**Basin wrench for plumbers**

**Who needs it and why**
- Plumbers and home fitters who change taps. The nuts sit high up behind the washbasin, where an ordinary spanner cannot swing and the user cannot see.
- They need a hand tool that works from below and by feel.

**Nuts it must turn**
- Hexagons from 11 to 30 mm across flats. Hose nuts on G3/8, G1/2 and G3/4 threads are about 19, 24 and 30 mm.
- Back nuts as thin as 5 mm, hard up against the basin's underside.
- The tap's tail and hose hang below the nut and stay in place.

**Use**
- Undoes and tightens.
- Takes a fresh hold on the nut without being taken off it.
- Gives 12 N m at the nut from a one-handed push of no more than 150 N, with no lasting bend.
- Keeps the hand at least 190 mm below the nut.
- Closed, and ready for a nut overhead, the working end passes up through a clear round space of 80 mm, centred on the tool's shaft.
- On one side, the handle can pass a wall 20 mm from the shaft's axis.
- The working end stays as the user sets it while the tool is lifted into place.
- Nothing comes off, in use or in the bag.

**Carrying**
- No longer than 320 mm.
- No heavier than 450 g.

**Environment**
- Damp cupboards, dripping water, limescale, wet hands, a tool bag full of steel.

**Making**
- 50,000 a year.
- We are a hand-tool maker. We have no grinding capacity for hardened pieces and no labour for fitting pieces to each other at the bench.

## Design

**Reaching a nut that nobody can see**

The nut's axis is vertical and the hand is below it, so the tool is an upright shaft with a gripping head on top and a crossbar at the bottom. I design for a little more than the brief: 15 N m instead of 12, and hexagons of 10 to 32 mm instead of 11 to 30.

A telescoping shaft would reach farther, but its lock would have to carry the full torque. With 224 mm from the head's pivot to the crossbar, a fixed shaft already keeps the turning hand far enough down, and the tool stays under 320 mm. I choose the fixed shaft.

**Biting harder as it is turned**

Sockets would need a set, and a screw-adjusted jaw needs a second hand at the nut. I use a fixed heel jaw and a hook jaw that swings on a rivet at one side of the nut. A spring closes the hook for the first bite. As the heel pulls on the rivet, drag on the teeth draws the hook inward and wedges the nut against the heel. Turned back, the wedge comes undone, the corners lift the hook, and the spring shuts it again. That gives a fresh hold with no ratchet wheel.

The smallest nut loads the hook most. A 10 mm hexagon has a corner radius of 5.8 mm, so 15 N m pulls with 15,000 / 5.77 = 2600 N. Both jaws are 42CrMo4, forged, and hardened to about 48 HRC so that the teeth survive. The teeth have a 2 mm pitch and are 0.9 mm deep, 13 on the heel and 22 on the hook. They run round the heel's nose and out through the hook's tip, because a large nut sits between those two places.

The hook's lug works between two ears on the heel. The spring needs room there too, so the lug is cut down to a 4.6 mm web beside an 11 mm hub, and the coil lies round the hub. I estimate about 450 MPa in the web, still to be tested.

The rivet is 6 mm thick, with a 4 mm tail through one ear. Half the pull on the tail gives 1300 / 12.6 = 103 MPa of shear. A thin nut sits near one face of the head and can put nearly all the pull there, up to 2600 / 12.6 = 206 MPa. A plain rivet would draw the ears onto the lug as it is closed. This one has a shoulder that seats against the inside of the far ear and keeps the 11.6 mm slot open round an 11.3 mm lug. Its heads stand only 1.2 mm proud, so the teeth begin at most about 3 mm below the head's highest point and still catch a 5 mm nut.

The spring is 1.1 mm music wire, 14 mm in mean diameter, with 4.7 turns. Its rate is 206,000 × 1.1⁴ / (64 × 14 × 4.72) = 71 N mm per radian. Wound up by 65° at rest, it gives 81 N mm, or 1.9 N at the last teeth, 42 mm from the rivet. At 90° open it gives 193 N mm, or 4.6 N, and the wire sees about 1480 MPa. Further opening would overstrain it, so a tail on the lug meets the end of a pocket in the heel at 90°.

**A head that turns over**

The wedge bites one way only. A head fixed square to the shaft would undo nuts but not tighten them. I put the head on a pin across the shaft, so it folds to either side, and folding it the other way reverses the bite.

The pin should not carry the torque. The shaft has two flats, 9 mm apart, in a 9.15 mm notch in the heel. Each flat is 7.9 mm wide, so the edges push with 15,000 / 7.9 = 1900 N. The flats keep their full depth to 9 mm below the pin, because the notch's straight walls sweep just under that as the head swings. The shaft's tip is a ball of 6 mm radius under a notch floor at 6.3 mm. The floor's edge meets the side of the shaft at 92° and stops the head there. Folded, the ball stays below the head's upper face, so the jaws can lie close under the basin.

A ball detent would hold the head only at set angles. A wave washer on the pin holds it at any angle. It lies in a seat 0.6 mm deep, so the working torque cannot crush it flat: at least 0.6 mm is left for a washer 0.5 mm thick.

**A crossbar that slides past the wall**

The bar is 110 mm long and slides 40.5 mm each way from centre. At the limit one end reaches 95.5 mm from the shaft's axis and the other only 14.5 mm. A 90 mm bar would reach 75.5 mm, and 12 N m at 150 N needs 80 mm.

At 15 N m, pushed at 80 mm, the 6 mm rod carries 187.5 N × 75 mm at the mouth of its hole, which is 660 MPa. A 5 mm rod would see 1140 MPa, above the 900 MPa or so at which toughened 42CrMo4 yields. The rod's middle is hardened and its ends stay soft, so that they can be pinched to 7.2 mm after assembly. They cannot pass the 6.2 mm hole.

That hole sets the shaft's diameter. In 12 mm bar it leaves two segments of 21 mm² with centres 8.6 mm apart: 15,000 / 8.6 / 21 = 83 MPa of mean shear. A 10 mm bar would see 186 MPa before any notch effect, too close to yield for plain C45.

A soft TPE grip, 80 mm long, covers the lower end. Its 5.9 mm cross holes hug the bar, so the bar stays where it is pushed, and the bar keeps the grip on.

**Making 50,000 without grinding**

- **Jaws:** forged with 5° of draft from a flat parting at half thickness, then broached for teeth and notch, milled and drilled before hardening. This volume pays for the dies and broaches.
- **Play:** 0.15 mm at the flats, 0.3 mm at the lug, and 0.1 and 0.2 mm round the rivet, so that nothing needs grinding or fitting.
- **Shaft:** sawn from stock bar, turned, milled, drilled and chrome plated.
- **Other pieces:** the rivet is cold headed, the spring coiled and the grip injection moulded.
- **Bought:** a grooved pin, ISO 8745 4 x 24, which holds in a plain drilled hole, and a DIN 137 M4 wave washer.

Assembly starts with the washer in its seat. The heel's flared notch squeezes it as the head goes on, and the pin follows. The spring goes on the hook's hub, is held wound up with a fork and enters the slot with the hook. Then come the rivet, the grip and the bar, whose ends are pinched last.

**Check against the brief**

- **Nuts of 11 to 30 mm:** to be tested. I estimate that even a 32 mm nut needs less than 80° of the hook's 90°. The largest nuts must be seated on the heel's nose, and a greasy one may need a second bite.
- **5 mm nuts:** met; about 2 mm of contact at the worst tooth, the last one on the hook's rounded tip.
- **Tail and hose in place:** met at the head. The heel's teeth lie over 5 mm clear of the shaft's side, so whatever hangs below the nut passes beside it.
- **Undo and tighten:** met by folding either way.
- **Fresh hold:** to be tested.
- **12 N m at 150 N:** met by calculation for the bar, at 530 MPa, and for the shaft; the hook's web must still be worked out for a small, thin nut, which pulls off centre, and then tested together with the rivet's tail. The other hand has to steady the shaft against the sideways push. The bar is the weakest piece and has little reserve above 15 N m.
- **Hand 190 mm below the nut:** met for the hand on the bar: the bar's top is 213 mm below the head's underside, which leaves 23 mm for the fingers above it; met for a hand that steadies the grip, which ends 271 mm below the head's underside and is 80 mm long, so its upper end is 271 - 80 = 191 mm down. A shaft 30 mm shorter in a 100 mm grip would let that hand come up to about 140 mm. The steadying hand holds the 52 mm of grip under the bar, with the shaft's end in its palm, and that hold must be tried.
- **80 mm space:** met, 70.5 mm with the hook shut.
- **Wall at 20 mm:** met, 14.5 mm.
- **Head stays put:** to be tested. I expect about 0.1 N m of friction, against less than 0.05 N m from the head's weight.
- **Nothing comes off:** met by layout for every piece but the swivel pin, which only its grooves hold; that grip is to be tested.
- **Length and mass:** met, 315 mm and about 400 g.
- **Damp:** to be tested. Every piece except the grip is plated or zinc coated, but the pivots are open and need oil.
- **No grinding or fitting:** neither is planned, but it isn't shown that the 0.1 to 0.3 mm of play outlasts hardening and plating. Finished trial pieces must be measured, and the play widened where it closes up.

One more trade-off: a spring light enough for one finger lets a sideways knock open the hook on a small nut. That stays open: if the tool drops off in trials, the spring must be stronger and its groove roomier.

design.py (build123d, millimetres) builds the pieces and their assembly, and ends with product, the parts list, where each made piece names the folder of its shop programs. Its other words: bodies: what moves as one, the first standing still; joins: how the copies of a body hold; joints: a tree, each at 0 in the pose drawn; holds_by: the pair that keeps a setting, or hand, or load; flexible: thin and springy; stops: copies that meet at the end of a range; springs: their two ends; order: each copy with the way it comes from, and how far; show: about six seconds of the product at work; stands: false if it is held, hung or bolted down; set: formed after fitting; yearly: how many are made in a year; spec: the ratings, loads, sizes and flows of such a product; turn: leaves its place by turning.

FILE: design.py
"""Basin wrench: fixed shaft, flip-over head with a sprung hook jaw, sliding T-bar.

Shaft and jaws are drawn head up: the shaft along y, the swivel pin along x through the origin.
"""
from math import acos, atan2, degrees, hypot

from build123d import *


# Shaft
SHAFT_D, SHAFT_L = 12, 284
SHAFT_END = SHAFT_D / 2 - SHAFT_L
SHAFT_END_R = 4.5
FLATS, FLAT_L, RUNOUT_R = 9, 9, 3

# T-bar
BAR_D, BAR_L, BAR_Y, BAR_OFFSET = 6, 110, -224, -13
BAR_HOLE = 6.2
PINCH_W, PINCH_T, PINCH_L, PINCH_RAMP, BAR_CHAMFER = 7.2, 4.2, 6, 3, 0.4

GRIP_L, GRIP_MOUTH_D, GRIP_END_D, GRIP_END_WALL = 80, 14.4, 15.4, 1.5
GRIP_BORE, GRIP_HOLE = 11.6, 5.9  # as moulded; they stretch over shaft and T-bar

# Swivel: the flats carry the torque; a wave washer DIN 137 M4, squeezed in its seat, holds the head; grooved pin ISO 8745 4 x 24
PIN_D, PIN_L, PIN_X, PIN_CHAMFER, PIN_HOLE = 4, 24, -14.7, 0.5, 4.2
PIN_OVERSIZE, PIN_GRIP = 0.04, 9  # the ridges beside its grooves, drawn as a plain band
WASHER_D, WASHER_BORE, WASHER_T = 9, 4.3, 0.5  # drawn flat, without its waves
SEAT_D, SEAT_DEPTH, FLAT_PLAY, LEAD_IN = 9.2, 0.6, 0.15, 1.3

# Both jaws: they take hexagons of 10 to 32 across flats, the largest between the hook's last teeth and the heel's nose
TORQUE, JAW_FORCE = 15000, 2600  # rating in N mm, and its pull in N on the smallest nut
PIVOT, OPENING = Vector(20, 1), 90
DRAFT, MILL_R = 5, 0.3
TOOTH_PITCH, TOOTH_DEPTH, TOOTH_LAND, TOOTH_FACE = 2, 0.9, 0.2, 0.3

# Heel jaw
HEEL_T, HEEL_EDGE_R, HEEL_CORNER_R = 16, 1.5, 2.5
HEEL_END, THROAT, THROAT_R, EAR_R = -15, Vector(11, 7.5), 3, 6.3
NOTCH_W, NOTCH_FLOOR = FLATS + FLAT_PLAY, 6.3
FACE_CENTRE, FACE_R, FACE_START, FACE_SWEEP, HEEL_NOSE_R, HEEL_TEETH = Vector(-8, -46.3), 60, 95.5, 20, 3, 13
ROUGH_END, ROUGH_NOSE, ROUGH_NOTCH_W, ROUGH_FLOOR = 15.2, Vector(10.5, 13.4), 6.6, 5  # as forged, with stock for the broaches
SLOT_W, SLOT_FLOOR = 11.6, 12.4
POCKET_FLOOR, POCKET_END, POCKET_W, POCKET_R = 9.5, 3.2, 8, 3  # the hook's tail swings into it and stops at its end

# Hook jaw
HOOK_T, HOOK_EDGE_R = 15, 3.5
BACK_CENTRE, BACK_R, CROWN_R, CROWN_SWEEP = Vector(-3, 5), 30, 17, 62
NOSE_L, NOSE_R = 8.5, 4
SHOULDER, ROOT_R = 10, 4
BITE_CENTRE, BITE_R, BITE_BEND_R, BITE_SLOPE, BITE_STRAIGHT, TIP_R, TIP_SWEEP = Vector(-1.6, 10), 13.6, 10, 23, 11, 8, 50
HOOK_TEETH = 22
ROUGH_SLOPE, ROUGH_STRAIGHT, ROUGH_BEND_R, ROUGH_R, ROUGH_SWEEP = 33, 12.5, 8, 11.5, 114  # the inner curve as forged
LUG_R, LUG_T, LUG_STOCK, LUG_EDGE_R, LUG_FILLET = EAR_R, 11.3, 1, 1.2, 1
TAIL_R, TAIL_T, TAIL_REACH = 2.3, 9.6, 7.8
WEB_T, HUB_D, GROOVE_W = 4.6, 11, 5.2  # the spring lies beside the web, in a groove round the hub

# Shoulder rivet: the hook turns on its shank; the shoulder keeps the ears apart while the tail is spun over
RIVET_D, RIVET_TAIL_D, RIVET_HEAD_D, RIVET_CHAMFER = 6, 4, 8, 0.2
EAR_PLAY, LUG_PLAY = 0.1, 0.2
DOME_D, DOME_H, DOME_RIM = 6, 1.2, 0.6

# Jaw spring: music wire EN 10270-1 DH, wound tighter as the hook opens; about 2 N at the nose when shut, 4.6 N and 1470 MPa at the stop
WIRE_D, WIRE_BEND_R, COIL_R, COIL_PITCH, COILS, PRELOAD = 1.1, 1.3, 7, 1.11, 4.75, 65
COIL_Z, LEG_L, FOOT_L, TANG_L = -5, 2, 2, 1.5
FOOT_HOLE, FOOT_HOLE_Z, TANG_HOLE, SPRING_HOLE_L = 2, -4.6, 1.5, 2.5  # its foot is seated in the heel, its tang in the hook's tail
COIL_TURNS = COILS - degrees(atan2(WIRE_BEND_R, COIL_R)) / 360
FOOT_TIP = Vector(-COIL_R - WIRE_BEND_R - FOOT_L, -LEG_L - WIRE_BEND_R, 0)
TANG_TIP = Vector(0, -hypot(COIL_R, WIRE_BEND_R), COIL_TURNS * COIL_PITCH + WIRE_BEND_R + TANG_L)

# Ends of travel: the notch's floor on the shaft, a pinched end through the soft grip on the cross hole
FLIP = 90 + degrees(acos(SHAFT_D / 2 / hypot(NOTCH_FLOOR, HEEL_T / 2)) - atan2(HEEL_T / 2, NOTCH_FLOOR))
BAR_REACH = BAR_L / 2 - PINCH_L - PINCH_RAMP * (PINCH_W - BAR_HOLE) / (PINCH_W - BAR_D) - SHAFT_D / 2


def forged(outline, thickness, edge_r):
    """The outline drafted to both sides of the parting plane, with round edges."""
    with BuildPart() as part:
        extrude(outline, thickness / 2, both=True, taper=DRAFT)
        fillet(part.faces().filter_by(Plane.XY).edges(), edge_r)
    return part.part


def teeth(path, count):
    """Saw teeth with their tips on the path, the metal to its right, the steep faces toward its start."""
    tooth = [(0, TOOTH_DEPTH), (TOOTH_FACE, 0), (TOOTH_FACE + TOOTH_LAND, 0), (TOOTH_PITCH - TOOTH_LAND, TOOTH_DEPTH)]
    spots = [((n * TOOTH_PITCH + along) / path.length, depth) for n in range(count) for along, depth in tooth]
    return [path @ t + (path % t).rotate(Axis.Z, -90) * depth for t, depth in spots]


def make_shaft():
    with BuildPart() as shaft:
        with BuildSketch():
            with BuildLine():
                CenterArc((0, 0), SHAFT_D / 2, 0, 90)
                FilletPolyline((SHAFT_D / 2, 0), (SHAFT_D / 2, SHAFT_END), (0, SHAFT_END), radius=SHAFT_END_R)
                Line((0, SHAFT_END), (0, SHAFT_D / 2))
            make_face()
        revolve(axis=Axis.Y)
        with BuildSketch():
            with Locations((FLATS / 2, -FLAT_L - RUNOUT_R)):
                RectangleRounded(SHAFT_D, 2 * SHAFT_D, RUNOUT_R, align=Align.MIN)
            mirror(about=Plane.YZ)
        extrude(amount=SHAFT_D, both=True, mode=Mode.SUBTRACT)
        with BuildSketch(Plane.YZ.offset(FLATS / 2)):  # the washer's seat
            Circle(SEAT_D / 2)
        extrude(amount=-SEAT_DEPTH, mode=Mode.SUBTRACT)
        with Locations(Plane.YZ):
            Hole(PIN_HOLE / 2)
            with Locations((BAR_Y, 0)):
                Hole(BAR_HOLE / 2)
    return shaft.part


def heel_forging():
    bottom, ear_top, side = PIVOT.Y - EAR_R, PIVOT.Y + EAR_R, ROUGH_NOTCH_W / 2
    with BuildSketch() as block:
        with BuildLine():
            FilletPolyline((PIVOT.X, ear_top), (THROAT.X, ear_top), ROUGH_NOSE, (HEEL_END, ROUGH_END), (HEEL_END, bottom),
                           (-side, bottom), (-side, ROUGH_FLOOR), (side, ROUGH_FLOOR), (side, bottom), (PIVOT.X, bottom), radius=[THROAT_R] + 7 * [HEEL_CORNER_R])
            CenterArc(PIVOT, EAR_R, -90, 180)
        make_face()
    return forged(block.sketch, HEEL_T, HEEL_EDGE_R)


def heel_broach():
    """The section that the broach clears over the heel's convex face and round its nose."""
    with BuildLine() as bite:
        face = CenterArc(FACE_CENTRE, FACE_R, FACE_START, -FACE_SWEEP)
        JernArc(face @ 1, face % 1, HEEL_NOSE_R, -100)
    row = teeth(bite.wire(), HEEL_TEETH)[:-1]
    left, back = HEEL_END - 1, ROUGH_END + HEEL_T
    return [Vector(left, row[0].Y), *row, THROAT, Vector(PIVOT.X, THROAT.Y), Vector(PIVOT.X, back), Vector(left, back)]


def notch_broach():
    """The notch for the shaft, with a lead-in that squeezes the washer as the head goes on."""
    side, mouth = NOTCH_W / 2, PIVOT.Y - EAR_R
    half = [Vector(side - MILL_R, NOTCH_FLOOR), Vector(side, NOTCH_FLOOR - MILL_R), Vector(side, mouth + LEAD_IN), Vector(side + 2 * LEAD_IN, mouth - LEAD_IN)]
    return half + [Vector(-p.X, p.Y) for p in reversed(half)]


def make_heel_jaw():
    forging, sections = heel_forging(), (heel_broach(), notch_broach())
    with BuildPart() as heel:
        add(forging)
        for outline in sections:
            with BuildSketch():
                Polygon(*outline, align=None)
            extrude(amount=HEEL_T, both=True, mode=Mode.SUBTRACT)
        with BuildSketch(Plane.XZ):  # slot between the ears
            with Locations((SLOT_FLOOR, 0)):
                RectangleRounded(3 * EAR_R, SLOT_W, MILL_R, align=(Align.MIN, Align.CENTER))
        extrude(amount=HEEL_T, both=True, mode=Mode.SUBTRACT)
        with BuildPart(mode=Mode.SUBTRACT) as pocket:
            with BuildSketch(Plane.YZ.offset(POCKET_FLOOR)):
                with Locations((POCKET_END, SLOT_W / 2)):
                    RectangleRounded(3 * EAR_R, POCKET_W, POCKET_R, align=Align.MAX)
            extrude(amount=EAR_R)
            fillet(pocket.edges().group_by(Axis.X)[0], MILL_R)
        with Locations(Plane(PIVOT + (0, 0, -HEEL_T / 2), z_dir=(0, 0, -1))):
            CounterBoreHole((RIVET_TAIL_D + EAR_PLAY) / 2, (RIVET_D + EAR_PLAY) / 2, HEEL_T / 2)
        with Locations(Plane.YZ):
            Hole(PIN_D / 2)
        with Locations(Plane.YZ.offset(SLOT_FLOOR) * Pos(PIVOT.Y + FOOT_TIP.Y, FOOT_HOLE_Z)):
            Hole(FOOT_HOLE / 2, SPRING_HOLE_L)
    return heel.part


def hook_forging():
    with BuildSketch() as claw:
        with BuildLine():
            back = CenterArc(BACK_CENTRE, BACK_R, 0, 90)
            crown = JernArc(back @ 1, back % 1, CROWN_R, CROWN_SWEEP)
            flank = PolarLine(crown @ 1, NOSE_L, direction=crown % 1)
            nose = JernArc(flank @ 1, flank % 1, NOSE_R, 180 + ROUGH_SLOPE - CROWN_SWEEP)
            straight = PolarLine(nose @ 1, ROUGH_STRAIGHT, ROUGH_SLOPE)
            bend = JernArc(straight @ 1, straight % 1, ROUGH_BEND_R, -ROUGH_SLOPE)
            throat = JernArc(bend @ 1, bend % 1, ROUGH_R, -ROUGH_SWEEP)
            Line(throat @ 1, back @ 0)
        make_face()
        fillet(claw.vertices().sort_by(Axis.Y)[:2], ROOT_R)
    with BuildSketch() as lug:
        with Locations(PIVOT + (0, LUG_R / 2)):
            SlotCenterToCenter(LUG_R, 2 * LUG_R, rotation=90)
    with BuildSketch() as tail:
        with Locations(PIVOT - (0, TAIL_REACH / 2)):
            SlotCenterToCenter(TAIL_REACH, 2 * TAIL_R, rotation=90)
    return forged(claw.sketch, HOOK_T, HOOK_EDGE_R) + forged(lug.sketch, LUG_T + 2 * LUG_STOCK, LUG_EDGE_R) + forged(tail.sketch, TAIL_T, LUG_EDGE_R)


def hook_broach():
    """The section that the broach clears inside the hook: the face that shuts on the slot's floor, and teeth that run out through the nose."""
    with BuildLine() as bite:
        root = CenterArc(BITE_CENTRE, BITE_R, 0, 90)
        bend = JernArc(root @ 1, root % 1, BITE_BEND_R, BITE_SLOPE)
        straight = PolarLine(bend @ 1, BITE_STRAIGHT, 180 + BITE_SLOPE)
        JernArc(straight @ 1, straight % 1, TIP_R, TIP_SWEEP)
    row = teeth(bite.wire(), HOOK_TEETH)[1:]
    end = row[-1] + (row[-1] - row[-2]) * 2
    return [Vector(SLOT_FLOOR, 0), Vector(SLOT_FLOOR, THROAT.Y), *row[:-1], end, Vector(end.X, 0)]


def make_hook_jaw():
    forging, broach, web = hook_forging(), hook_broach(), LUG_T / 2 - WEB_T
    with BuildPart() as hook:
        add(forging)
        with BuildSketch():  # teeth
            Polygon(*broach, align=None)
        extrude(amount=HOOK_T, both=True, mode=Mode.SUBTRACT)
        with BuildSketch(Plane.YZ.offset(PIVOT.X)):  # plain side of the lug
            with Locations((SHOULDER, LUG_T / 2)):
                RectangleRounded(4 * LUG_R, HOOK_T, LUG_FILLET, align=(Align.MAX, Align.MIN))
        extrude(amount=2 * LUG_R, both=True, mode=Mode.SUBTRACT)
        with BuildSketch(Plane.XZ.offset(-PIVOT.Y)):  # groove for the spring, and the end of the hub
            with Locations((PIVOT.X + HUB_D / 2, web)):
                RectangleRounded(GROOVE_W, HOOK_T, LUG_FILLET, align=(Align.MIN, Align.MAX))
            with Locations((PIVOT.X, -LUG_T / 2)):
                Rectangle(LUG_R, HOOK_T, align=(Align.MIN, Align.MAX))
        revolve(axis=Axis(PIVOT, (0, 0, 1)), mode=Mode.SUBTRACT)
        with Locations(PIVOT):
            Hole((RIVET_D + LUG_PLAY) / 2)
        with Locations(PIVOT + (0, TANG_TIP.Y, web)):
            Hole(TANG_HOLE / 2, SPRING_HOLE_L)
    return hook.part


def make_jaw_spring():
    with BuildPart() as spring:
        with BuildLine() as wire:
            FilletPolyline(FOOT_TIP, (-COIL_R, FOOT_TIP.Y), (-COIL_R, 0), radius=WIRE_BEND_R)
            coil = Helix(COIL_PITCH, COIL_TURNS * COIL_PITCH, COIL_R, lefthand=True, mode=Mode.PRIVATE).rotate(Axis.Z, 180)
            add(coil)
            bend = TangentArc(coil @ 1, TANG_TIP - (0, 0, TANG_L), tangent=coil % 1)
            Line(bend @ 1, bend @ 1 + (bend % 1) * TANG_L)
        with BuildSketch(Plane(FOOT_TIP, z_dir=(1, 0, 0))):
            Circle(WIRE_D / 2)
        sweep(path=wire.wire(), is_frenet=True)
    return spring.part


def make_rivet():
    seat, shoulder, r, tail = HEEL_T / 2, SLOT_W / 2, RIVET_D / 2, RIVET_TAIL_D / 2
    with BuildPart() as rivet:
        with BuildSketch(Plane.XZ):
            with BuildLine():
                side = Polyline((RIVET_HEAD_D / 2, -seat - DOME_RIM), (RIVET_HEAD_D / 2, -seat), (r, -seat), (r, shoulder - RIVET_CHAMFER), (r - RIVET_CHAMFER, shoulder),
                                (tail, shoulder), (tail, seat), (DOME_D / 2, seat), (DOME_D / 2, seat + DOME_RIM))
                axis = Line((0, -seat - DOME_H), (0, seat + DOME_H))
                for end in (0, 1):
                    TangentArc(axis @ end, side @ end, tangent=(1, 0))
            make_face()
        revolve(axis=Axis.Z)
    return rivet.part


def make_t_bar():
    end, pinch, r = BAR_L / 2, BAR_L / 2 - PINCH_L, PINCH_W / 2
    with BuildPart() as bar:
        with BuildSketch():
            Polygon((0, 0), (end, 0), (end, r - BAR_CHAMFER), (end - BAR_CHAMFER, r), (pinch, r), (pinch - PINCH_RAMP, BAR_D / 2), (0, BAR_D / 2), align=None)
        revolve(axis=Axis.X)
        with BuildSketch(Plane.XZ):  # the flats that the pinching dies leave
            Polygon((pinch, PINCH_T / 2), (end, PINCH_T / 2), (end, r), (pinch - PINCH_RAMP, r), align=None)
            mirror(about=Plane.XZ)
        extrude(amount=PINCH_W, both=True, mode=Mode.SUBTRACT)
        mirror(about=Plane.YZ)
    return bar.part


def make_grip():
    end = SHAFT_END - GRIP_END_WALL
    mouth = end + GRIP_L
    with BuildPart() as grip:
        with BuildSketch():
            with BuildLine():
                outside = FilletPolyline((0, end), (GRIP_END_D / 2, end), (GRIP_MOUTH_D / 2, mouth), radius=SHAFT_END_R + GRIP_END_WALL)
                inside = FilletPolyline((0, SHAFT_END), (GRIP_BORE / 2, SHAFT_END), (GRIP_BORE / 2, mouth), radius=SHAFT_END_R)
                Line(outside @ 0, inside @ 0)
                Line(outside @ 1, inside @ 1)
            make_face()
        revolve(axis=Axis.Y)
        with Locations(Plane.YZ * Pos(BAR_Y, 0)):
            Hole(GRIP_HOLE / 2)
    return grip.part


def make_swivel_pin():
    with BuildPart() as pin:
        with BuildSketch(Plane.YZ):
            Circle((PIN_D + PIN_OVERSIZE) / 2)
        extrude(amount=PIN_GRIP)
        with BuildSketch(Plane.YZ):
            Circle(PIN_D / 2)
        extrude(amount=PIN_L)
        chamfer([pin.edges().sort_by(Axis.X)[end] for end in (0, -1)], PIN_CHAMFER)
    return pin.part


def make_wave_washer():
    with BuildPart() as washer:
        with BuildSketch():
            Circle(WASHER_D / 2)
            Circle(WASHER_BORE / 2, mode=Mode.SUBTRACT)
        extrude(amount=WASHER_T)
    return washer.part


LYING = Location((0, 0, HEEL_T / 2 + DOME_H), (0, 0, 90))
CROWN = BITE_CENTRE + (0, BITE_R)
SPRING_PLACE = Location(PIVOT + (0, 0, COIL_Z))


def spot(point, place=Location()):
    return list((LYING * place * Pos(point)).position)


if __name__ == "__main__":
    assembly = Compound(children=[
        LYING * make_shaft(),  # Shaft-1
        LYING * make_grip(),  # Grip-1
        LYING * Location((BAR_OFFSET, BAR_Y, 0)) * make_t_bar(),  # T-bar-1
        LYING * make_heel_jaw(),  # Heel jaw-1
        LYING * Location((PIN_X, 0, 0)) * make_swivel_pin(),  # Swivel pin-1
        LYING * Location((FLATS / 2 - SEAT_DEPTH, 0, 0), (0, 90, 0)) * make_wave_washer(),  # Wave washer-1
        LYING * make_hook_jaw(),  # Hook jaw-1
        LYING * SPRING_PLACE * make_jaw_spring(),  # Jaw spring-1
        LYING * Location(PIVOT) * make_rivet(),  # Rivet-1
    ])

product = {
    "name": "Basin wrench",
    "yearly": 50000,
    "pieces": {
        "Shaft": {"folder": "shaft", "material": "steel C45", "finish": "chrome"},
        "Grip": {"folder": "grip", "material": "TPE", "finish": "black rubber"},
        "T-bar": {"folder": "t_bar", "material": "alloy steel 42CrMo4", "finish": "bright zinc steel", "set": True},  # hard-skinned in the middle, soft at the pinched ends
        "Heel jaw": {"folder": "heel_jaw", "material": "alloy steel 42CrMo4", "finish": "satin nickel"},
        "Hook jaw": {"folder": "hook_jaw", "material": "alloy steel 42CrMo4", "finish": "satin nickel"},
        "Jaw spring": {"folder": "jaw_spring", "material": "spring steel", "finish": "zinc steel", "flexible": True},
        "Rivet": {"folder": "rivet", "material": "bolt steel 23MnB4", "finish": "nickel", "set": True},
        "Swivel pin": {"bought": "grooved pin ISO 8745 4 x 24, zinc plated", "material": "steel", "finish": "zinc steel", "grams": 2.3},
        "Wave washer": {"bought": "DIN137 M4", "finish": "zinc steel"},
    },
    "bodies": {
        "shaft": ["Shaft-1", "Grip-1"],
        "head": ["Heel jaw-1", "Swivel pin-1", "Wave washer-1", "Rivet-1", "Jaw spring-1"],
        "hook": ["Hook jaw-1"],
        "bar": ["T-bar-1"],
    },
    "joins": [["Grip-1", "Shaft-1", "press"], ["Swivel pin-1", "Heel jaw-1", "press"], ["Rivet-1", "Heel jaw-1", "stake"]],
    "joints": [
        {"name": "flip", "type": "hinge", "on": "shaft", "moves": "head", "at": spot((0, 0)), "axis": [0, 1, 0],
         "range": [-FLIP, FLIP], "holds_by": ["Wave washer-1", "Shaft-1"]},
        {"name": "open", "type": "hinge", "on": "head", "moves": "hook", "at": spot(PIVOT), "axis": [0, 0, -1], "range": [0, OPENING]},
        {"name": "bar", "type": "turn-slide", "on": "shaft", "moves": "bar", "at": spot((0, BAR_Y)), "axis": [0, 1, 0],
         "range": {"slide": [-BAR_REACH - BAR_OFFSET, BAR_REACH - BAR_OFFSET], "turn": [-180, 180]}, "holds_by": ["Grip-1", "T-bar-1"]},
    ],
    "stops": [
        *[{"joint": "flip", "at": side * FLIP, "between": ["Heel jaw-1", "Shaft-1"]} for side in (-1, 1)],
        *[{"joint": "open", "at": angle, "between": ["Hook jaw-1", "Heel jaw-1"]} for angle in (0, OPENING)],
        *[{"joint": "bar.slide", "at": side * BAR_REACH - BAR_OFFSET, "between": ["T-bar-1", "Shaft-1"]} for side in (-1, 1)],
    ],
    "springs": [{"copy": "Jaw spring-1", "from": ["head", spot(FOOT_TIP, SPRING_PLACE)], "to": ["hook", spot(TANG_TIP, SPRING_PLACE)]}],
    "order": [
        {"put": ["Shaft-1"]},
        {"put": ["Wave washer-1"], "from": [0, 1, 0], "travel": 10},
        {"put": ["Heel jaw-1"], "from": [-1, 0, 0], "travel": 20},
        {"put": ["Swivel pin-1"], "from": [0, -1, 0], "travel": 30},
        {"group": "hook", "steps": [{"put": ["Hook jaw-1"]}, {"put": ["Jaw spring-1"], "from": [0, 0, -1], "travel": 12}]},
        {"put": ["@hook"], "path": [[0, 3, 0], [-25, 25, 0]]},  # the spring's foot is held wound up with a fork, and guided into its hole
        {"put": ["Rivet-1"], "from": [0, 0, -1], "travel": 25},
        {"put": ["Grip-1"], "from": [1, 0, 0], "travel": GRIP_L + 5},
        {"put": ["T-bar-1"], "from": [0, -1, 0], "travel": 60},  # as a plain rod; both ends are pinched afterwards
    ],
    "show": [
        {"move": {"flip": 90}, "seconds": 1},
        {"move": {"open": 80}, "seconds": 0.8},
        {"move": {"open": 0}, "seconds": 0.4},
        {"move": {"bar.slide": 50}, "seconds": 0.8},
        {"move": {"flip": -90, "bar.slide": -25}, "seconds": 1.2},
        {"move": {"open": 80}, "seconds": 0.7},
        {"move": {"open": 0}, "seconds": 0.3},
        {"move": {"flip": 0, "bar.slide": 0}, "seconds": 0.8},
    ],
    "stands": False,
    # The rated torque: on the T-bar as it lies, and as the pull of the smallest nut on the hook; in use the bar is slid out and the head is folded
    "spec": {"size": [315, BAR_L, 18], "grams": 400, "loads": [
        {"on": "T-bar-1", "newtons": round(TORQUE / (BAR_L / 2 - BAR_OFFSET)), "way": [0, 0, -1], "at": spot((BAR_OFFSET - BAR_L / 2, BAR_Y))},
        {"on": "Hook jaw-1", "newtons": JAW_FORCE, "way": list((CROWN - PIVOT).rotate(Axis.Z, 90).normalized()), "at": spot(CROWN)}]},
}
